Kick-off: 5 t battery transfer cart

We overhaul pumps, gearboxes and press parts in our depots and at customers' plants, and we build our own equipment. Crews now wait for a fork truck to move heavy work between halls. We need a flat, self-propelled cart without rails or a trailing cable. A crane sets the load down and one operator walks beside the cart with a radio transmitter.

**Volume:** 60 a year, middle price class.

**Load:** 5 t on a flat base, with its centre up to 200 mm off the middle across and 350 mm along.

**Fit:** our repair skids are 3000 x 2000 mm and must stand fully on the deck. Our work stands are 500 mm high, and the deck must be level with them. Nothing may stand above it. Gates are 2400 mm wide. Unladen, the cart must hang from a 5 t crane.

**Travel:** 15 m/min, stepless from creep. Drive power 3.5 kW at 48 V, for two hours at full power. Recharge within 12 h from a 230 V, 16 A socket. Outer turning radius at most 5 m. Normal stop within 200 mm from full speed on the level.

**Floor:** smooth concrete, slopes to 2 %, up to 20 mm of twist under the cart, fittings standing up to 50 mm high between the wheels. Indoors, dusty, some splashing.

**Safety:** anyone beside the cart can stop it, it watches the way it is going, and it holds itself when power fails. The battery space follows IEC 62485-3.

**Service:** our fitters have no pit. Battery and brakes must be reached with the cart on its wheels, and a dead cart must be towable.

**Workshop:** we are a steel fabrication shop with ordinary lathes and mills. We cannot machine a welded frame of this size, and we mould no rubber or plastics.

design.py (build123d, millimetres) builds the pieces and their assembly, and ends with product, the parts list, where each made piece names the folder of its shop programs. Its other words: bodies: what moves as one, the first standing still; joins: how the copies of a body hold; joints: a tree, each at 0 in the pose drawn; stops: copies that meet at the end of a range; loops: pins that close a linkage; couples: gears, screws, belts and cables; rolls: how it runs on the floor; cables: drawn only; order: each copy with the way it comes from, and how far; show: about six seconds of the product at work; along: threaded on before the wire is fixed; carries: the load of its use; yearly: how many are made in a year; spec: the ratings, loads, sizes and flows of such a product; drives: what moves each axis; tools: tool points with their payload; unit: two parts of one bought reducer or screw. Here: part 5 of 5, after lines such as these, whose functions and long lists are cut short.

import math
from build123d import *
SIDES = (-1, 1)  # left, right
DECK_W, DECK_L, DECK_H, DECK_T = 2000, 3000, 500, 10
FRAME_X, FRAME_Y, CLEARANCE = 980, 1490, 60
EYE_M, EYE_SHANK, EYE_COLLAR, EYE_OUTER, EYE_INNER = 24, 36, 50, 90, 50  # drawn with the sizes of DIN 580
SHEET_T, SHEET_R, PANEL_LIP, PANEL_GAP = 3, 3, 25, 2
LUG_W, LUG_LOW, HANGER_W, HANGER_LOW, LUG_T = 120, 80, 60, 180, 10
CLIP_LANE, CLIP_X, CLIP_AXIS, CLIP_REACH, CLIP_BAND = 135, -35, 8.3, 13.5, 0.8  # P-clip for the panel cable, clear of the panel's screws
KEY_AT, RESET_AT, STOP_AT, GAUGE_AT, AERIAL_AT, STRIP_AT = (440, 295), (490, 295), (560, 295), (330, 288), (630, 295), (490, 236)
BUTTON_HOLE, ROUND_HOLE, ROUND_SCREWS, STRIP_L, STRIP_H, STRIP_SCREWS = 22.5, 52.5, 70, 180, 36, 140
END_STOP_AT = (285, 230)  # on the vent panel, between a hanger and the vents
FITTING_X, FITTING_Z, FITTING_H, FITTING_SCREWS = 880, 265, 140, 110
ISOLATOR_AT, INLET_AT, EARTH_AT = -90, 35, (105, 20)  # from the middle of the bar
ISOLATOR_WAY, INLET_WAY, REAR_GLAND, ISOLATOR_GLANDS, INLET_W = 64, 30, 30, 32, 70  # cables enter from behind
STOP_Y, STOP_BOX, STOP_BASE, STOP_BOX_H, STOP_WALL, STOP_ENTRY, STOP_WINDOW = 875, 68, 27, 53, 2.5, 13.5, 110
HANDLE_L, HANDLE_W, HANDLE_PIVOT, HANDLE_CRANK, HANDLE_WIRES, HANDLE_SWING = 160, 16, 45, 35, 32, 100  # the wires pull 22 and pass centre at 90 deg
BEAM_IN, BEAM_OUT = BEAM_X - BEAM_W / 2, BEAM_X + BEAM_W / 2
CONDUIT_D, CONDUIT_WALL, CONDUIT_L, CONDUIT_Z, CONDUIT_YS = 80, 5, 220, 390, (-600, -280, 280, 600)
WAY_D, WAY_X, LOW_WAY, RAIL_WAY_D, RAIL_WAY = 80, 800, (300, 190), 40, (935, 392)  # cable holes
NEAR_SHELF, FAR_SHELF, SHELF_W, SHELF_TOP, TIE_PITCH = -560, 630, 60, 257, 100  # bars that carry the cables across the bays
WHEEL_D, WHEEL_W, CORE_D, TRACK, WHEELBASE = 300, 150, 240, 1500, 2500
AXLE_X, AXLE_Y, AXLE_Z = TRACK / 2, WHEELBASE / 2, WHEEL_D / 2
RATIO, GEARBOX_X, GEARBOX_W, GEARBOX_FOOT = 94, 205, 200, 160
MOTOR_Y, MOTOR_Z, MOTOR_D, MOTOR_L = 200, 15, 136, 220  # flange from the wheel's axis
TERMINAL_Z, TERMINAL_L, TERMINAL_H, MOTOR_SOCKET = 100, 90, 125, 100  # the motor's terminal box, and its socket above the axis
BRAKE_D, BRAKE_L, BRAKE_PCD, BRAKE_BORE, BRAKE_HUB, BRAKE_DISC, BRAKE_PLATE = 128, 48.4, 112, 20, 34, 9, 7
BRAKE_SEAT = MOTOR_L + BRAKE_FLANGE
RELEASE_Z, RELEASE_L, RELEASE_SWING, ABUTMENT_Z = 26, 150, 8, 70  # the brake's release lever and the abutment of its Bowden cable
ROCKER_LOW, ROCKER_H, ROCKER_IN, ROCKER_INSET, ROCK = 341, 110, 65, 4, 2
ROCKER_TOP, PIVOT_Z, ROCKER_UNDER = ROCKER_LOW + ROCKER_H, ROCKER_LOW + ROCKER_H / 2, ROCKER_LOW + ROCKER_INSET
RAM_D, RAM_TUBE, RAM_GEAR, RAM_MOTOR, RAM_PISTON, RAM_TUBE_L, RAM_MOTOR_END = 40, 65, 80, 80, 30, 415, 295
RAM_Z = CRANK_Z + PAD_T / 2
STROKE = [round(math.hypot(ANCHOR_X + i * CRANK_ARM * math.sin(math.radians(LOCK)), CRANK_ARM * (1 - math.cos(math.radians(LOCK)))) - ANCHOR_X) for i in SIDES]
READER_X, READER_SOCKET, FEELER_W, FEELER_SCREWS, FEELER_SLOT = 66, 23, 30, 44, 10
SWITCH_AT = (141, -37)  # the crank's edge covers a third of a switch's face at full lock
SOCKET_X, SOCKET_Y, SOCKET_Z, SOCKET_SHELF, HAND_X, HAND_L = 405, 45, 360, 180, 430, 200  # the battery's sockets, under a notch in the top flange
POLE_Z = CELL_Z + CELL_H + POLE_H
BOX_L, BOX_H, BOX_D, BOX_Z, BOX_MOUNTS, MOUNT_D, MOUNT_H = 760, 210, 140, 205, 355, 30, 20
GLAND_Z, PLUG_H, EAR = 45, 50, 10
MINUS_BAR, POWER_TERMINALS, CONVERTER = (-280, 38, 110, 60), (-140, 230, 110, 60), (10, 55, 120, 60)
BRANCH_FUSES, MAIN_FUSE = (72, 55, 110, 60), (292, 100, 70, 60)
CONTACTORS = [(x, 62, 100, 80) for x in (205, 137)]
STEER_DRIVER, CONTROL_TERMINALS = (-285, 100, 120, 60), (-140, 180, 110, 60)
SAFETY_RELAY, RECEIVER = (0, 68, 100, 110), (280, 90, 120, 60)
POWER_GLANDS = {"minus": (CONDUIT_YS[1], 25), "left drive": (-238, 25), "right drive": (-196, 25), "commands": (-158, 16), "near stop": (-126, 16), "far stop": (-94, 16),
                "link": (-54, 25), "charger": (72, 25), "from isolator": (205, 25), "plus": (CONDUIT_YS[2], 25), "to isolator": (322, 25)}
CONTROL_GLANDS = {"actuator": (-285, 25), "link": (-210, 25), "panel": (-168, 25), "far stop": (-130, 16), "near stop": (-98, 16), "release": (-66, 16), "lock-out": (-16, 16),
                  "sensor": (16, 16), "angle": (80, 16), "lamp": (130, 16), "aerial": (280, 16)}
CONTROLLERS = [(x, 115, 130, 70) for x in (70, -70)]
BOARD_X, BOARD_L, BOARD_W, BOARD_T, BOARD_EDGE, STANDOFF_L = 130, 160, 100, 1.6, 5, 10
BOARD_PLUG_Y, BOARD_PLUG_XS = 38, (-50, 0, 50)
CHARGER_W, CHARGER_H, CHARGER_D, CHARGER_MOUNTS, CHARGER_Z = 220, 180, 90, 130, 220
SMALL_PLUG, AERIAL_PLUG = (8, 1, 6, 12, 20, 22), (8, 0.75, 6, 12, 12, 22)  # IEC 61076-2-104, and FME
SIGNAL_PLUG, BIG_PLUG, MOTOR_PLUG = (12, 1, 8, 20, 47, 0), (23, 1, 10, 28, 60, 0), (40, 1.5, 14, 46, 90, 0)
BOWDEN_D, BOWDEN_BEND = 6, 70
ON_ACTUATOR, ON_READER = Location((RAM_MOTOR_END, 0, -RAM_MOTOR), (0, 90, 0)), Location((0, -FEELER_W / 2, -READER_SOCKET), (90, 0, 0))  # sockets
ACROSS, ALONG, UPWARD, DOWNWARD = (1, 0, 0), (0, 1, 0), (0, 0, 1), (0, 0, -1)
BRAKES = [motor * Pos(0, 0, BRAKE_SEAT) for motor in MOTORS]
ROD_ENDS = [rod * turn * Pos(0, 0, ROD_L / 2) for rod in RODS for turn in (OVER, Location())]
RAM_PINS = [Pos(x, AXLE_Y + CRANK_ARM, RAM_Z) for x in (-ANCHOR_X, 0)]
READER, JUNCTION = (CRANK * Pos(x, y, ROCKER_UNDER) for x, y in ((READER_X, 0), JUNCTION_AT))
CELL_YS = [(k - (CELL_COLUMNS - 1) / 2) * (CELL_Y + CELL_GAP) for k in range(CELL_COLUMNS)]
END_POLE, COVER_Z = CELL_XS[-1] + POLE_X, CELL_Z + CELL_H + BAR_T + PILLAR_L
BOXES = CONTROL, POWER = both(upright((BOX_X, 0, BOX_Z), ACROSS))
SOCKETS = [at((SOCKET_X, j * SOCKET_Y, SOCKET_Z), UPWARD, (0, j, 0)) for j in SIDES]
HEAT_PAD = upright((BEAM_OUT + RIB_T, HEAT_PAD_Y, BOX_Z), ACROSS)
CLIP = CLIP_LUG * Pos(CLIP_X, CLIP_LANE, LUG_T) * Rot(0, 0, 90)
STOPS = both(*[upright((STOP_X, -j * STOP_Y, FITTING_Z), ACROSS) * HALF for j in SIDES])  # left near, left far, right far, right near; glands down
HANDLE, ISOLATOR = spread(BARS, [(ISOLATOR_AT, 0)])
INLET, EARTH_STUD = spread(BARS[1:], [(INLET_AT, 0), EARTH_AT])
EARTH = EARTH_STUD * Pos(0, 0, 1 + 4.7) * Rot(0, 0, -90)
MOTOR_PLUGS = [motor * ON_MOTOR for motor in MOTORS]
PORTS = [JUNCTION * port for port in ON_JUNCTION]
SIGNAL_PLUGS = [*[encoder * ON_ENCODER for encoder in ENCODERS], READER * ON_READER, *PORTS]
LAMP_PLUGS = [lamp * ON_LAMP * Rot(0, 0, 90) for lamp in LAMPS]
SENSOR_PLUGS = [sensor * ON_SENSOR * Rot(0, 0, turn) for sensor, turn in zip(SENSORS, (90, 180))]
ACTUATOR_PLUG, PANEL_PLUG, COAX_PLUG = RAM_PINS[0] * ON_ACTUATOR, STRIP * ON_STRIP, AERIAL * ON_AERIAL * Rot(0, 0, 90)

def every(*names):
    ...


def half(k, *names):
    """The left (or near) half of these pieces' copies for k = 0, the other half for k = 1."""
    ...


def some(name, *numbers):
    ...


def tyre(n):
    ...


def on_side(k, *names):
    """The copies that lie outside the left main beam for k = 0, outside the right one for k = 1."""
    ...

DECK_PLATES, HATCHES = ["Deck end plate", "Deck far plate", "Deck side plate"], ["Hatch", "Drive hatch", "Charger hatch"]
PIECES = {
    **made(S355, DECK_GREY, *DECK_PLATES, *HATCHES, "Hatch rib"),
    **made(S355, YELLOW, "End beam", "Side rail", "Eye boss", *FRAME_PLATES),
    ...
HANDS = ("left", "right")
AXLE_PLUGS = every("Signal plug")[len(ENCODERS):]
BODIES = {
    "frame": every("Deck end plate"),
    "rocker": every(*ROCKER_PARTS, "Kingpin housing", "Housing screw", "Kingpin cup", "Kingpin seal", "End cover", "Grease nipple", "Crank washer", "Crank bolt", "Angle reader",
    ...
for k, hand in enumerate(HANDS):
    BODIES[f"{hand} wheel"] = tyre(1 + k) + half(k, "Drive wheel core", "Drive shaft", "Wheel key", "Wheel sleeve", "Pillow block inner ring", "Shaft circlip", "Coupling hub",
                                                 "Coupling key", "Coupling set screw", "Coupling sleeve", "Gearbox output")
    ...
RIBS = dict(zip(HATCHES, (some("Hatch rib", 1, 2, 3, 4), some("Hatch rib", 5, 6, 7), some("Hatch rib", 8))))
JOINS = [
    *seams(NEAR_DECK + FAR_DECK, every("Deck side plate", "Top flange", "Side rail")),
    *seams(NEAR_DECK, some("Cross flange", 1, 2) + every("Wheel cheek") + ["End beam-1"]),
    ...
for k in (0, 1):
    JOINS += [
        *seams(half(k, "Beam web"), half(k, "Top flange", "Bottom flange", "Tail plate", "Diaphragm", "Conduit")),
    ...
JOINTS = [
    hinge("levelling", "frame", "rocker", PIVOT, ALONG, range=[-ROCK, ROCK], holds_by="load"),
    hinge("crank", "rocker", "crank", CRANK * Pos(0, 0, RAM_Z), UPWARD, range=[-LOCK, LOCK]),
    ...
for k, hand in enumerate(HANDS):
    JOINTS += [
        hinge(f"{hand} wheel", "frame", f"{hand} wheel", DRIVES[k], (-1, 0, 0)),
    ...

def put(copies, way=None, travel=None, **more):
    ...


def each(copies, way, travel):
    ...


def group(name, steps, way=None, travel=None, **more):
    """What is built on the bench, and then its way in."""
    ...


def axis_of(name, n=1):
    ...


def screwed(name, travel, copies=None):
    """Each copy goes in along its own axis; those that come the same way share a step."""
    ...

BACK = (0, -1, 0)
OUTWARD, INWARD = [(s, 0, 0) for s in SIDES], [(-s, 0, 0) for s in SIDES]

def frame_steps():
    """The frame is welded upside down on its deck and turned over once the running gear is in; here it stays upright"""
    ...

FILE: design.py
def wheel_steps(core, n):
    return [put([core]), put(tyre(n), tuple(-Vector(axis_of("Tread", n))), WHEEL_W + 10)]


def drive_steps(k):
    hand, out, inward = HANDS[k], OUTWARD[k], INWARD[k]
    inner, outer = ([f"{name}-{2 * k + n}" for name in ("Pillow block", "Pillow block outer ring", "Pillow block inner ring")] for n in (1, 2))

    def hub(n, way):
        return [put(some("Coupling key", n), UPWARD, 20), put(some("Coupling hub", n), way, 140), put(some("Coupling set screw", n), DOWNWARD, 40)]

    wheel_set = [put(half(k, "Drive shaft")), put(half(k, "Wheel key"), UPWARD, 20), *group(f"{hand} drive wheel", wheel_steps(f"Drive wheel core-{k + 1}", k + 1), out, 300),
                 put(half(k, "Wheel sleeve"), out, 150), put(outer, out, 100), put(inner, inward, 220), *screwed("Shaft circlip", 140, half(k, "Shaft circlip")),
                 *hub(2 * k + 1, inward), put(half(k, "Coupling sleeve"), inward, 60)]
    gearmotor = [put(half(k, "Gearbox", "Gearbox output", "Gearbox input")), *hub(2 * k + 2, out), put(half(k, "Motor stator", "Motor rotor"), ALONG, 60), put(half(k, "Motor screw"), ALONG, 40),
                 put(half(k, "Gearbox shim"), UPWARD, 20)]
    return [*group(f"{hand} wheel set", wheel_set, DOWNWARD, 320), put(half(k, "Block washer"), DOWNWARD, 200), put(half(k, "Block bolt"), DOWNWARD, 200),
            *group(f"{hand} gearmotor", gearmotor, path=[[inward[0] * 50, 0, 0], [0, 0, -300]]), put(half(k, "Gearbox dowel"), DOWNWARD, 300), put(half(k, "Gearbox bolt"), DOWNWARD, 300),
            *group(f"{hand} guard", [put(half(k, "Coupling guard")), put(half(k, "Guard end"), out, 20)], DOWNWARD, 200), put(half(k, "Guard screw"), DOWNWARD, 200)]


def through_hatch(copies, along, across=0):
    """Lowered through a hatch of the standing cart, and then pushed home."""
    return put(copies, path=[[across, along, 0], [0, 0, DECK_H]])


def brake_steps(k):
    return [through_hatch(half(k, "Brake", "Brake flange", "Brake disc", "Release lever"), 100), through_hatch(half(k, "Brake screw"), 110),
            through_hatch(half(k, "Encoder", "Encoder hub"), 45), through_hatch(half(k, "Encoder screw"), 50),
            through_hatch(half(k, "Motor plug"), 20), through_hatch(some("Signal plug", k + 1), 0, 20)]


def fork_steps(k):
    hand, first, second = HANDS[k], 2 * k + 1, 2 * k + 2
    wheel = [*wheel_steps(f"Steered wheel core-{k + 1}", k + 3), put([f"Wheel cup-{first}", f"Wheel cone-{first}"], axis_of("Wheel cup", first), 50),
             put(half(k, "Bearing spacer"), axis_of("Wheel cup", second), 140), put([f"Wheel cup-{second}", f"Wheel cone-{second}"], axis_of("Wheel cup", second), 50)]
    wheel += [put(some(name, n), axis_of("Wheel cup", n), 30) for name in ("Wheel seal", "Seal collar") for n in (first, second)]
    fork = [put(half(k, "Fork crown")), put(half(k, "Fork leg"), DOWNWARD, 30), put(half(k, "Axle stop"), ACROSS, 30), put(half(k, "Kingpin"), UPWARD, 40), put(half(k, "Kingpin screw"), DOWNWARD, 40),
            put(some("Shoulder ring", k + 1), UPWARD, 110), *group(f"{hand} steered wheel", wheel, DOWNWARD, 250),
            put(half(k, "Wheel axle"), ACROSS, 250), put(half(k, "Axle nut"), (-1, 0, 0), 30)]
    swivel = [put(half(k, "Kingpin housing")), put([f"Kingpin cup-{first}", f"Kingpin cone-{first}"], DOWNWARD, 50), put(half(k, "Kingpin seal"), DOWNWARD, 30),
              *group(f"{hand} fork", fork, DOWNWARD, 130), put([f"Kingpin cup-{second}", f"Kingpin cone-{second}"], UPWARD, 60), put(half(k, "Kingpin nut"), UPWARD, 40),
              put(half(k, "End cover"), UPWARD, 30)]
    return [*group(f"{hand} swivel", swivel, DOWNWARD, 130), put(half(k, "Housing screw"), UPWARD, 100), put(half(k, "Grease nipple"), OUTWARD[k], 40)]


def tie_rod_steps(k):
    rod = [put(half(k, "Tie rod"))]
    for n in (2 * k + 1, 2 * k + 2):
        rod += [put(some("Jam nut", n), axis_of("Jam nut", n), 20), put([f"Rod end-{n}", f"Rod end ball-{n}"], axis_of("Rod end", n), 50)]
    return [*screwed("Rod spacer", 20, half(k, "Rod spacer")), *group(f"{HANDS[k]} tie rod", rod, BACK, 100), put(half(k, "Rod bolt"), UPWARD, 80),
            put(half(k, "Rod washer"), DOWNWARD, 30), put(half(k, "Rod nut"), DOWNWARD, 30)]


def axle_steps():
    crank = [put(every("Bell crank")), put(every("Crank hub"), UPWARD, 50), put(every("Angle ring"), UPWARD, 40), *screwed("Ring set screw", 80),
             *screwed("Bush", 50, half(1, "Bush")), put(half(1, "Eye bush"), UPWARD, 30)]
    axle = [put(["Rocker web-1"]), put(every("Pivot pin"), ALONG, 70), put(every("Rocker low flange", "Housing seat"), ALONG, 150), put(["Rocker web-2"], ALONG, 70),
            put(every("Rocker diaphragm", "Rocker end"), UPWARD, 120), put(every("Rocker top flange"), UPWARD, 30),
            put(every("Crank pin", "Anchor hanger", "Lock stop"), DOWNWARD, 30), put(every("Anchor lug"), DOWNWARD, 30), put(half(0, "Eye bush"), UPWARD, 30),
            put(every("Angle reader", "Limit switch", "Junction box"), DOWNWARD, 120), *screwed("Feeler screw", 120), *screwed("Signal plug", 20, AXLE_PLUGS),
            *fork_steps(0), *fork_steps(1), put(some("Shoulder ring", 3), DOWNWARD, 100), *group("bell crank", crank, DOWNWARD, 100),
            put(every("Crank washer"), DOWNWARD, 20), put(every("Crank bolt"), DOWNWARD, 40),
            *tie_rod_steps(0), *tie_rod_steps(1), put(every("Actuator", "Actuator rod"), ALONG, 100), put(every("Clevis pin"), DOWNWARD, 70), put(every("Circlip"), UPWARD, 20),
            *screwed("Actuator plug", 20)]
    for k, j in enumerate(SIDES):
        axle += group(f"pivot block {k + 1}", [put(half(k, "Pivot block")), *screwed("Bush", 50, some("Bush", k + 1))], (0, j, 0), 60)
    return [*group("steered axle", axle, DOWNWARD, DECK_H), put(every("Pivot bolt"), DOWNWARD, DECK_H)]


def box_steps(k, name, *units):
    out = OUTWARD[k]
    rim = [put(half(k, "Box rim")), put(half(k, "Rim weld nut"), out, 20)]
    lid = [put(half(k, "Box lid")), put(half(k, "Lid gasket"), INWARD[k], 30)]
    box = [put(every(name)), put(on_side(k, "Box weld nut"), INWARD[k], 20), *screwed("Box end", 20, on_side(k, "Box end")), *group(f"{name.lower()} rim", rim, out, 20),
           put(on_side(k, "Cable gland", "Small gland"), UPWARD, 30), put(on_side(k, "Gland nut", "Small gland nut"), DOWNWARD, 30), put(every(*units), out, 150)]
    box += [put(on_side(k, part), out, 150) for part in ("Unit screw", "Standoff", "Control board", "Board screw") if on_side(k, part)]
    return [put(on_side(k, "Rubber mount"), out, 30), *group(name.lower(), box, DOWNWARD, 320), put(on_side(k, "Mount screw"), out, 160),
            *group(f"{name.lower()} lid", lid, out, 300), put(on_side(k, "Lid screw"), out, 30)]


def electric_steps():
    battery = [put(every("Battery tray")), put(every("Tray end"), UPWARD, 320), put(every("Cell"), UPWARD, 350), put(every("Clamp bar"), UPWARD, 50), put(every("Bar screw"), UPWARD, 30),
               put(every("Cell link", "Cable lug"), UPWARD, 20), put(every("Pole bolt"), UPWARD, 30),
               *[put(every(name), UPWARD, 20) for name in ("Cover pillar", "Pole cover", "Cover screw")]]
    return [through_hatch(some("Rubber mount", 9, 10, 11, 12), 50), through_hatch(every("Charger"), 20), through_hatch(some("Mount screw", 9, 10, 11, 12), 50),
            *box_steps(0, "Control box", "Steering driver", "Control terminals", "Safety relay", "Radio receiver"),
            *box_steps(1, "Power box", "Minus bar", "Power terminals", "Converter", "Branch fuses", "Contactor", "Main fuse"),
            put(every("Motor controller"), DOWNWARD, 320), put(every("Isolator", "Charge inlet"), ACROSS, 140), put(every("Handle base", "Release handle"), OUTWARD[0], 120),
            *screwed("Frame screw", 120), *each(["Earth stud nut-1", "Earth terminal-1", "Earth nut-1"], ACROSS, 120), *screwed("Stop box", 120), *screwed("Stop box screw", 120),
            *[put(on_side(k, "Stop box lid", "Stop button", "Stop contacts"), OUTWARD[k], 120) for k in (0, 1)],
            put(every("Battery socket"), UPWARD, 160), put(every("Gland nut")[-2:], DOWNWARD, 30),
            *group("battery", battery, UPWARD, 450), put(every("Tray bolt"), UPWARD, 450), put(every("Battery plug"), UPWARD, 140)]


def cover_steps():
    def lights(k):
        out, inward = (0, SIDES[k], 0), (0, -SIDES[k], 0)
        return [put(half(k, "Lamp base", "Lamp lens"), out, 20), put(half(k, "Obstacle sensor", "Sensor window"), out, 20), put(half(k, "Lamp and sensor screw"), inward, 20),
                put(some("Lamp and sensor plug", 1 + k, 3 + k), inward, 20)]

    controls = [put(every("Control panel")), put(every("Panel weld nut"), BACK, 20), *lights(1), put(every("Key switch", "Reset button", "Battery gauge", "Aerial") + some("Panel stop button", 1), ALONG, 60),
                put(every("Aerial nut", "Terminal strip") + some("Button nut", 1, 2, 3), BACK, 50), put(every("Key contacts", "Reset contacts") + some("Panel stop contacts", 1), BACK, 20), put(every("Fitting screw"), ALONG, 20),
                *screwed("Panel plug", 20), *screwed("Aerial plug", 20)]
    end_stop = [put(some("Panel stop button", 2), BACK, 60), put(some("Button nut", 4), ALONG, 50), put(some("Panel stop contacts", 2), ALONG, 20)]
    return [*group("vent panel", [put(every("Vent panel")), *lights(0), *end_stop], BACK, 60), *group("control panel", controls, ALONG, 100),
            *[put(half(k, "Side skirt"), OUTWARD[k], 60) for k in (0, 1)], *screwed("Panel screw", 30), *screwed("Lifting eye", 50),
            *[put(half(k, "Towing plate"), (0, SIDES[k], 0), 30) for k in (0, 1)],
            *[step for hatch, ribs in RIBS.items() for step in group(hatch.lower(), [put(every(hatch)), put(ribs, DOWNWARD, 20)], UPWARD, 100)], *screwed("Hatch screw", 40)]


# ---------------------------------------------------------------- cables

BEND = 4.2  # radius of a bend in cable diameters


def cable(d, *corners, finish="black rubber", body="frame", start=None, to=None, moving=0, bend=None):
    """Straight runs with a round bend at each corner; the first point may ride on another body, and so may the last so many."""
    corners = [Vector(c) for c in corners]
    ways = [(b - a).normalized() for a, b in zip(corners, corners[1:])]
    points = [(corners[0], ways[0])]
    for corner, before, after in zip(corners[1:], ways, ways[1:]):
        short = (bend or BEND * d) * math.tan(math.radians(before.get_angle(after)) / 2)
        points += [(corner - before * short, before), (corner + after * short, after)]
    points.append((corners[-1], ways[-1]))
    bodies = [start or body, *[body] * (len(points) - moving - 1), *[to] * moving]
    return {"d": d, "finish": finish, "through": [[on, [round(c, 1) for c in p], [round(c, 3) for c in way]] for on, (p, way) in zip(bodies, points)]}


def within(place, *points):
    return [(place * Pos(*p)).position for p in points]


def riser(box, gland, unit, height):
    """From a unit's top straight up through its gland."""
    x = (POWER_GLANDS if box is POWER else CONTROL_GLANDS)[gland][0]
    return within(box, (x, unit[2] / 2, GLAND_Z), (x, height - BOX_Z, GLAND_Z))


def to_plug(place, plug, lead):
    """The last corner, so far before a plug, and the plug's end."""
    length, arm = plug[4:]
    return within(place, *[(arm + more, 0, length) if arm else (0, 0, length + more) for more in (lead, 0)])


def to_stop(n, height):
    """Down behind a stop's bracket, under it, and up through the station's gland to its contacts."""
    return within(STOPS[n], (0, FITTING_Z - height, -55), (0, 100, -55), (0, 100, STOP_ENTRY), (0, 19, STOP_ENTRY))


def to_port(n, start, lane):
    """From a sensor's lead or plug, along a lane so far before the rocking beam's middle, to a plug of the junction box."""
    end = to_plug(PORTS[n], SIGNAL_PLUG, 0)[1]
    return cable(4, start, (start.X, AXLE_Y - lane, start.Z), (end.X, AXLE_Y - lane, end.Z), end, finish=GREY, body="rocker")


def at_controller(k, x, height):
    """From a motor controller's top straight up."""
    return within(HEAT_PAD, *[(CONTROLLERS[k][0] + x, y, 50) for y in (CONTROLLERS[k][2] / 2, height - BOX_Z)])


def to_controller(k, x, y, out):
    """To a motor controller's front."""
    return within(HEAT_PAD, *[(CONTROLLERS[k][0] + x, y, z) for z in (out, CONTROLLERS[k][3])])


def bowden(k, wire, *corners):
    """From the release handle's pin through its base, and through a brake's abutment to its lever."""
    y = wire * HANDLE_WIRES / 2
    ends = within(HANDLE, (HANDLE_CRANK, y, HANDLE_PIVOT), (0, y, 16), (0, y, -LUG_T)), within(BRAKES[k], *[(RELEASE_L, 0, z) for z in (ABUTMENT_Z + 6, RELEASE_Z + 6)])
    sheath = cable(BOWDEN_D, ends[0][2], *corners, ends[1][0], bend=BOWDEN_BEND)
    pull, push = cable(BOWDEN_D, *ends[0], start="release handle", bend=20), cable(BOWDEN_D, *ends[1], to=f"{HANDS[k]} release lever", moving=1)
    return {**sheath, "through": pull["through"][:-1] + sheath["through"] + push["through"][1:]}


def strap(box, start, end, d, finish, out=122):
    """A loop between the fronts of two units; each end is a unit, and a place across and up from its middle."""
    (a, ax, ay), (b, bx, by) = start, end
    return cable(d, *within(box, (a[0] + ax, ay, SHEET_T + a[3]), (a[0] + ax, ay, out), (b[0] + bx, by, out), (b[0] + bx, by, SHEET_T + b[3])), finish=finish)


def board_plug(n, row):
    return BOARD_X + BOARD_PLUG_XS[n], row * BOARD_PLUG_Y, SHEET_T + STANDOFF_L + BOARD_T + 9


def from_board(n, height):
    """From a plug of the board's upper row out through the gland above it."""
    x, y, z = board_plug(n, 1)
    return within(CONTROL, (x, y, z), (x, y, GLAND_Z), (x, height - BOX_Z, GLAND_Z))


def to_board(n, row, unit, x, y, inside=0):
    """From a unit's front to a plug of the board; a plug's second lead runs inside the bend of its first."""
    px, py, pz = board_plug(n, row)
    out = BOX_D - 4 - inside
    return cable(5, *within(CONTROL, (unit[0] + x, y, SHEET_T + unit[3]), (unit[0] + x, y, out), (px - inside, py, out), (px - inside, py, pz)), finish="grey rubber")


RED, BLUE, ORANGE, GREY, GREEN, YELLOW_LEAD = (f"{colour} rubber" for colour in ("red", "blue", "orange", "grey", "green", "yellow"))
TERMINAL_Y = MOTOR_Y - AXLE_Y + TERMINAL_Z  # middle of a motor's terminal box
MOTOR_AXIS, BRAKE_Y = AXLE_Z + MOTOR_Z, MOTOR_Y - AXLE_Y + BRAKE_SEAT + 30
CLIP_Y, STRIP_TOP, LUG_Z = CLIP.position.Y - CLIP_AXIS, STRIP_AT[1] + STRIP_H / 2, POLE_Z + 7
LEAD_Y = LAMP_PLUGS[1].position.Y - SMALL_PLUG[4]
FIRST, SECOND = CONTACTORS
SWITCH_LEADS = [Vector(s * SWITCH_AT[0], AXLE_Y + SWITCH_AT[1] - FEELER_W / 2, ROCKER_UNDER - READER_SOCKET) for s in SIDES]

# Rails
#   48 V, 85 A rated, 170 A peak: 24 cells -> battery plugs -> 150 A fuse -> isolator -> both contactors -> branch fuses, in 35 mm2 throughout; the minus pole returns by the minus bar.
#     Ahead of the contactors the branch fuses feed the converter (10 A), the charger (40 A), and the gauge and the drivers' precharge (2 A).
#     Behind both contactors they feed each motor controller (63 A, 10 mm2) and the steering driver (30 A, 4 mm2), by the power terminals.
#   24 V, 10 A from the converter, to two blade fuses on the power terminals, and from each by its own core of the link cable.
#     The 2 A fuse feeds safety relay, receiver, control board, lamps and sensors, and no brake or coil. The 5 A fuse feeds the safety relay's contacts.
#   Safe 24 V, 4 A, through the safety relay's contacts, two in series for each output, and back by the link cable: outputs 1 and 2 to the contactors' coils;
#     by the command cable to both controllers, output 3 to the enable inputs, 4 to the brake feeds (1.25 A each), 5 to the ahead inputs and 6 to the back inputs.
#   5 V, 0.5 A from the board's regulator: its processor.
#   230 V, 8 A: charge inlet -> charger, with an earth core; the frame's earth wire goes from the inlet to a welded stud.
# Safety relay
#   Emergency stop: all six outputs open at once, so that the drives are cut and the brakes close, on any of the six stops, the key, the radio's stop, the charger's
#     lock-out contact, the release handle's contact, or a mirror contact or a report of turning that disagrees. Only the reset button closes them again.
#   Direction: the relay alone sets it. Output 5 or 6 closes from rest, and only while the joystick is held that way and the obstacle sensor that looks that way is clear.
#     A controller drives only while exactly one of the two is live, so a broken core stops it. Each reports from its encoder whether it turns ahead or back;
#     turning the other way, or no report 1 s after a start, is a disagreement.
#   Ordinary stop: output 5 or 6 opens, the controllers ramp down at 0.25 m/s2 (1 s and 125 mm from full speed) and set the brakes at rest.
#     Outputs 3 and 4 close with 5 or 6, and open 1.5 s after it, whatever board and controllers do.
# Drivers and inputs
#   Speed is stepless, 1 to 15 m/min: the joystick's 0 to 5 V comes to the board's lower plug 3, and the board gives each controller its share for the curve, by its lower plug 1.
#   Traction motors, Hall sensors and brakes: each its motor controller, by the orange cable and the brake's lead from the terminal box.
#   Encoders: each its motor controller, by the grey cable.
#   Steering actuator: steering driver, by the orange cable with a slack loop; the board's lower plug 1 enables and commands it.
#   Angle reader and limit switches: each its socket of the junction box, and from there five cores (24 V, 0 V, angle, left, right) to the board's upper plug 1.
#   Side stops: each by its own yellow cable to the terminals of the box on its side, where both channels are put in series.
#   Vent panel's stop: by a yellow cable, with a loop that lets the panel come away, to the left near stop, where each of its contacts is put in series with one of that stop's.
#   Near lamp: the board's upper plug 2. Near sensor and charger lock-out: the safety relay, by their own cables.
#   Panel stop, key, reset, gauge (48 V), far lamp and far sensor: terminal strip, panel plug and panel cable, which has 250 mm of slack, to the control terminals.
#     From there the far lamp's two cores (24 V, switched return) go on to the board's lower plug 2.
#   The board learns of the stop circuit and of both sensors from the relay's signal outputs, at its lower plug 2 and upper plug 3.
#   Link cable, between the two terminal rails: steering supply, gauge feed, both 24 V feeds, the six safe outputs, mirror contacts, right stops, two speeds and four reports of turning.
# Cables are tied to the shelves and to each other; the ties and the single cores at the terminals aren't drawn
CABLES = [
    # battery leads, and from their sockets to the power box
    *[cable(12, (END_POLE + 40, y, LUG_Z), (SOCKET_X - 5, y, LUG_Z), *within(place, (90, 0, PLUG_H), (35, 0, PLUG_H)), finish=finish)
      for y, place, finish in zip((CELL_YS[0], CELL_YS[-1]), SOCKETS, (BLUE, RED))],
    *[cable(12, *within(place, (0, 0, -12), (0, 0, -95)), (385, j * CONDUIT_YS[2], 378), (BEAM_OUT - 40, j * CONDUIT_YS[2], 408), *reversed(riser(POWER, gland, unit, 408)), finish=finish)
      for j, place, gland, unit, finish in zip(SIDES, SOCKETS, ("minus", "plus"), (MINUS_BAR, MAIN_FUSE), (BLUE, RED))],
    # to the isolator and back
    cable(12, *riser(POWER, "to isolator", MAIN_FUSE, 410), (784, 400, 376), (784, 500, 376), *within(ISOLATOR, (-ISOLATOR_GLANDS / 2, 0, -100), (-ISOLATOR_GLANDS / 2, 0, -REAR_GLAND)), finish=RED),
    cable(12, *riser(POWER, "from isolator", FIRST, 410), (803, 290, 370), (803, 525, 370), *within(ISOLATOR, (ISOLATOR_GLANDS / 2, 0, -100), (ISOLATOR_GLANDS / 2, 0, -REAR_GLAND)), finish=RED),
    # in the power box
    strap(POWER, (FIRST, 10, 40), (SECOND, 0, -30), 12, RED, 134),
    strap(POWER, (FIRST, 15, -42), (BRANCH_FUSES, 0, -46), 6, RED),
    strap(POWER, (SECOND, 20, 42), (BRANCH_FUSES, -18, 42), 12, RED, 134),
    strap(POWER, (BRANCH_FUSES, 0, 0), (CONVERTER, 0, 0), 5, RED, 100),
    strap(POWER, (BRANCH_FUSES, 0, 26), (POWER_TERMINALS, 60, 26), 12, RED),
    strap(POWER, (MINUS_BAR, 0, 26), (POWER_TERMINALS, -20, 26), 12, BLUE),
    strap(POWER, (MINUS_BAR, 0, -46), (CONVERTER, 0, -46), 5, BLUE),
    strap(POWER, (MINUS_BAR, 0, -32), (BRANCH_FUSES, 0, -32), 6, BLUE),
    strap(POWER, (CONVERTER, -10, 10), (POWER_TERMINALS, 90, 10), 5, GREY, 100),
    strap(POWER, (POWER_TERMINALS, 90, -10), (SECOND, -20, -10), 5, YELLOW_LEAD, 110),
    strap(POWER, (POWER_TERMINALS, 70, -20), (FIRST, 15, -20), 5, YELLOW_LEAD, 142),
    # supply and commands to the motor controllers
    cable(16, *riser(POWER, "left drive", POWER_TERMINALS, 440), (788, -370, 378), (788, -470, 378), *to_controller(0, 15, 0, 145)),
    cable(16, *riser(POWER, "right drive", POWER_TERMINALS, 440), (812, -300, 384), (812, -470, 384), *to_controller(1, 15, 0, 160)),
    cable(9, *riser(POWER, "commands", POWER_TERMINALS, 420), (790, -230, 416), (790, -480, 416), *to_controller(0, 40, 50, 112), finish=YELLOW_LEAD),
    cable(9, *reversed(to_controller(0, -20, -45, 110)), *to_controller(1, -20, -45, 110), finish=YELLOW_LEAD),
    # motors, encoders and brakes
    cable(16, *at_controller(0, 0, 402), (390, -590, 402), (190, NEAR_SHELF, SHELF_TOP + 8), *to_plug(MOTOR_PLUGS[0], MOTOR_PLUG, 255), finish=ORANGE),
    cable(16, *at_controller(1, -35, 402), (750, -613, 402), (330, -613, 402), (GEARBOX_X, -670, 370), *to_plug(MOTOR_PLUGS[1], MOTOR_PLUG, 80), finish=ORANGE),
    cable(8, *at_controller(0, 25, 376), (640, -590, 376), (405, -590, 376), (300, NEAR_SHELF - 22, SHELF_TOP + 4), (-80, NEAR_SHELF - 22, SHELF_TOP + 4), (-80, -650, SHELF_TOP + 4),
          *to_plug(SIGNAL_PLUGS[0], SIGNAL_PLUG, 49), finish=GREY),
    cable(8, *at_controller(1, 30, 378), (712, -612, 378), (365, -612, 378), (365, -612, MOTOR_AXIS), *to_plug(SIGNAL_PLUGS[1], SIGNAL_PLUG, 84), finish=GREY),

    *[cable(5, (x + BRAKE_D / 2, BRAKE_Y, MOTOR_AXIS), (x + 100, BRAKE_Y, MOTOR_AXIS), (x + 100, BRAKE_Y, 265), (x + 100, TERMINAL_Y, 265), (x + 38, TERMINAL_Y, 265)) for x in (-GEARBOX_X, GEARBOX_X)],
    # Bowden cables of the brake release
    bowden(0, -1, (-790, -600, FITTING_Z - HANDLE_WIRES / 2), (-730, -615, 378), (-355, -615, 378), (-355, -615, MOTOR_AXIS)),
    bowden(1, 1, (-800, -600, FITTING_Z + HANDLE_WIRES / 2), (-740, -600, 395), (-250, -600, 395), (55, -600, 300), (55, -600, MOTOR_AXIS)),
    # charger
    cable(13, *riser(POWER, "charger", BRANCH_FUSES, 420), (788, 170, 402), (788, 588, 402), (300, 588, 402), (300, 530, 250), (CHARGER_W / 2, 530, 250)),
    cable(12, *within(INLET, (0, 0, -REAR_GLAND), (0, 0, -100)), (745, 600, 370), (400, 600, 370), (340, 575, 330), (340, 505, 190), (CHARGER_W / 2, 505, 190), finish=BLUE),
    cable(4, *within(EARTH, (50, INLET_AT + INLET_W / 2 - EARTH_AT[0], 2.5), (50, 0, 2.5), (17.8, 0, 2.5)), finish=GREEN),
    cable(6, *riser(CONTROL, "lock-out", SAFETY_RELAY, 385), (-803, 70, 382), (-806, 170, 364), (-806, 592, 364), (-380, 592, 364), (-300, 575, 368), (-220, 520, 250), (-CHARGER_W / 2, 520, 250), finish=YELLOW_LEAD),
    # link between the boxes
    cable(17, *riser(POWER, "link", POWER_TERMINALS, 438), (812, 60, 398), (812, 612, 400), (400, 612, 400), (310, FAR_SHELF, 400), (210, FAR_SHELF, SHELF_TOP + 8.5),
          (-210, FAR_SHELF, SHELF_TOP + 8.5), (-310, FAR_SHELF, 400), (-400, 610, 402), (-796, 610, 402), (-796, 340, 404), *reversed(riser(CONTROL, "link", CONTROL_TERMINALS, 430))),
    # stops, and the release handle's contact
    cable(6, *[(-x, 12 - LEAD_Y, z) for x, z in ((END_STOP_AT[0], END_STOP_AT[1] - 19), (END_STOP_AT[0], 150), (345, 150), (345, 330), (935, 330))], (-935, -790, 330),
          *within(STOPS[0], (85, 0, STOP_ENTRY), (STOP_BOX / 2 + 20, 0, STOP_ENTRY)), finish=YELLOW_LEAD),
    cable(6, *riser(CONTROL, "near stop", CONTROL_TERMINALS, 410), (-815, 0, 405), (-815, -480, 405), *to_stop(0, 375), finish=YELLOW_LEAD),
    cable(6, *riser(POWER, "far stop", POWER_TERMINALS, 390), (824, -30, 380), (824, 480, 380), *to_stop(2, 375), finish=YELLOW_LEAD),
    cable(6, *riser(CONTROL, "far stop", CONTROL_TERMINALS, 400), (-826, 190, 396), (-826, 480, 396), (-845, 600, 355), *to_stop(1, 355), finish=YELLOW_LEAD),
    cable(6, *riser(POWER, "near stop", POWER_TERMINALS, 420), (812, -200, 410), (812, -480, 410), *to_stop(3, 375), finish=YELLOW_LEAD),
    cable(5, *riser(CONTROL, "release", CONTROL_TERMINALS, 395), (-815, -20, 380), (-815, -480, 380), *within(HANDLE, (-20, 0, -60), (-20, 0, 0)), finish=YELLOW_LEAD),
    # in the control box
    to_board(0, -1, CONTROL_TERMINALS, 40, -55), to_board(1, -1, SAFETY_RELAY, 0, -10), to_board(2, -1, RECEIVER, 0, -BOARD_PLUG_Y), to_board(2, 1, SAFETY_RELAY, 0, 0),
    to_board(1, -1, CONTROL_TERMINALS, 60, -15, inside=6),  # far lamp
    strap(CONTROL, (CONTROL_TERMINALS, -50, 0), (STEER_DRIVER, 0, 0), 10, RED),
    strap(CONTROL, (CONTROL_TERMINALS, -50, -30), (STEER_DRIVER, 0, -30), 5, GREY),
    *[strap(CONTROL, (CONTROL_TERMINALS, 40, y), (SAFETY_RELAY, -15, y), 6, YELLOW_LEAD, BOX_D) for y in (10, 25, 40)],  # safe outputs, stop circuits, reports
    strap(CONTROL, (RECEIVER, 0, 50), (SAFETY_RELAY, 15, 45), 5, YELLOW_LEAD, BOX_D - 4),
    # steering
    cable(10, *riser(CONTROL, "actuator", STEER_DRIVER, 396), (-778, 370, 385), (-778, 585, 384), (-LOW_WAY[0], 585, 384), (-LOW_WAY[0], 585, LOW_WAY[1]), (-LOW_WAY[0], 1030, LOW_WAY[1]),
          (-260, 1150, 110), (-200, 1290, RAM_Z - RAM_MOTOR), *to_plug(ACTUATOR_PLUG, BIG_PLUG, 65), finish=ORANGE, to="actuator", moving=5),
    cable(5, *from_board(0, 380), (-792, -20, 368), (-792, 615, 370), (-10, 615, 370), (-10, 700, 385), (-10, 1000, 385), (PORTS[3].position.X, 1045, 400),
          *to_plug(PORTS[3], SIGNAL_PLUG, 160), finish=GREY, to="rocker", moving=5),
    to_port(0, SWITCH_LEADS[1], 72), to_port(1, to_plug(READER * ON_READER, SIGNAL_PLUG, 0)[1], 84), to_port(2, SWITCH_LEADS[0], 96),
    # near lamp and sensor, each with a loop that lets the panel come away
    cable(5, *from_board(1, 378), (-790, -190, 372), (-790, -590, 368), (-8, -585, 368), (-8, -700, 385), (-8, -1407, 385), (-8, -1407, 120), *to_plug(LAMP_PLUGS[0], SMALL_PLUG, 74), finish=GREY),
    cable(5, *riser(CONTROL, "sensor", SAFETY_RELAY, 380), (-780, -80, 384), (-780, -578, 380), (8, -575, 380), (8, -700, 385), (8, -1407, 385), (8, -1407, 150),
          *to_plug(SENSOR_PLUGS[0], SMALL_PLUG, 133), finish=YELLOW_LEAD),
    # to the control panel, inside the left side rail and the far end beam
    cable(12, *riser(CONTROL, "panel", CONTROL_TERMINALS, 406), (-814, 250, 380), (-814, 640, 384), (-RAIL_WAY[0] + 4, 800, RAIL_WAY[1]), (-RAIL_WAY[0] + 4, 1000, RAIL_WAY[1]), (-930, 1100, 356), (-930, 1440, 356),
          (700, 1440, 356), (880, 1398, 400), (880, 1398, 270), (890, CLIP_Y, CLIP_LANE), (270, CLIP_Y, CLIP_LANE), *to_plug(PANEL_PLUG, BIG_PLUG, 70), finish=GREY),
    cable(5, *riser(CONTROL, "aerial", RECEIVER, 420), (-800, -200, 419), (-812, 400, 417), (-812, 600, 417), (-RAIL_WAY[0] - 8, 780, RAIL_WAY[1] + 4), (-RAIL_WAY[0] - 8, 1000, RAIL_WAY[1] + 4), (-945, 1100, 352),
          (-945, 1455, 352), (420, 1455, 352), (470, 1440, 380), (500, 1400, 375), (500, 1400, 160), (AERIAL_AT[0], 1440, 160), *to_plug(COAX_PLUG, AERIAL_PLUG, 60)),
    # on the control panel
    cable(5, (425, LEAD_Y - 18, STRIP_AT[1] - STRIP_H / 2), (425, LEAD_Y - 18, 170), *to_plug(LAMP_PLUGS[1], SMALL_PLUG, 24), finish=GREY),
    cable(5, (412, LEAD_Y, STRIP_TOP), (412, LEAD_Y, 326), (20, LEAD_Y, 326), *to_plug(SENSOR_PLUGS[1], SMALL_PLUG, 40), finish=YELLOW_LEAD),
    cable(5, (412, LEAD_Y - 12, STRIP_TOP), (412, LEAD_Y - 12, GAUGE_AT[1]), (GAUGE_AT[0] + 26, LEAD_Y - 12, GAUGE_AT[1]), finish=GREY),
    *[cable(5, (x, LEAD_Y - 12, STRIP_TOP), (x, LEAD_Y - 12, z - 19), finish=GREY) for x, z in (KEY_AT, RESET_AT, STOP_AT)],
]

PAYLOAD = 5000
WHEEL_TORQUE, STEERING_FORCE = 980, 25000
product = {
    "name": "Trackless battery transfer cart, 5 t",
    "yearly": 60,
    "pieces": PIECES,
    "bodies": BODIES,
    "joins": JOINS,
    "joints": JOINTS,
    "stops": [{"joint": "levelling", "at": -s * ROCK, "between": ["Rocker web-1", f"Rock stop-{k + 1}"]} for k, s in enumerate(SIDES)]
    # The end switches stop the actuator a few mm inside its stroke, and the lock stops stand behind them
    + [{"joint": "steering", "at": end, "between": ["Actuator rod-1", "Actuator-1"]} for end in STROKE]
    + [{"joint": "brake release", "at": end, "between": ["Release handle-1", "Handle base-1"]} for end in (0, HANDLE_SWING)],
    "loops": [{"between": ["ram", "crank"], "at": list(RAM_PINS[1].position), "axis": list(UPWARD)},
              *[{"between": [f"{hand} tie rod", f"{hand} fork"], "at": list(ROD_ENDS[2 * k + 1].position), "axis": list(UPWARD)} for k, hand in enumerate(HANDS)]],
    "couples": [{"follows": f"{hand} rotor", "drive": f"{hand} wheel", "ratio": s * RATIO, "between": half(k, "Gearbox input", "Gearbox output"), "unit": True}
                for k, (hand, s) in enumerate(zip(HANDS, SIDES))]
    + [{"follows": f"{hand} release lever", "drive": "brake release", "ratio": RELEASE_SWING / HANDLE_SWING, "cable": True} for hand in HANDS],
    "rolls": {"along": list(ALONG), "wheels": [[joint, tread] for joint, tread in zip(("left wheel", "right wheel", "left steered wheel", "right steered wheel"), every("Tread"))]},
    # The motor's 11.1 N m is 980 at the wheel, the controller's limit 1400 and the brake 750, all within the gearbox's 1550.
    "drives": [*[{"joint": f"{hand} wheel", "by": half(k, "Motor stator", "Motor rotor"), "rated": WHEEL_TORQUE, "peak": 1400, "speed": 96, "brake": True} for k, hand in enumerate(HANDS)],
               # 850 N m at each kingpin asks 10.5 kN straight ahead and 21 kN at full lock, with the bushes' friction. The screw locks itself in place of a brake
               {"joint": "steering", "by": every("Actuator", "Actuator rod"), "rated": STEERING_FORCE, "peak": 27500, "speed": 15, "brake": True}],
    "tools": [{"on": "Hatch-1", "at": [0, 0, DECK_H], "payload_kg": PAYLOAD}],
    "carries": [{"on": every(*DECK_PLATES, *HATCHES), "newtons": round(9.81 * PAYLOAD)}],
    "cables": CABLES,
    "order": [*frame_steps(), *drive_steps(0), *drive_steps(1), *axle_steps(), *brake_steps(0), *brake_steps(1), *electric_steps(), *cover_steps()],
    "show": [{"light": True, "seconds": 0.5}, {"move": {"roll": -600}, "seconds": 1.5}, {"move": {"steering": STROKE[1] - 2}, "seconds": 0.8}, {"move": {"steering": STROKE[0] + 2}, "seconds": 1.2},
             {"move": {"steering": 0}, "seconds": 0.7}, {"move": {"roll": 0}, "seconds": 1.5}],
    "spec": {"grams": 4300000, "size": [DECK_L + 58, 2 * (FRAME_X + EYE_OUTER), DECK_H], "volts": 48, "watts": 3500, "run_hours": 2,
             "loads": [{"joint": f"{hand} wheel", "newton_metres": WHEEL_TORQUE} for hand in HANDS] + [{"joint": "steering", "newtons": STEERING_FORCE}]},
}
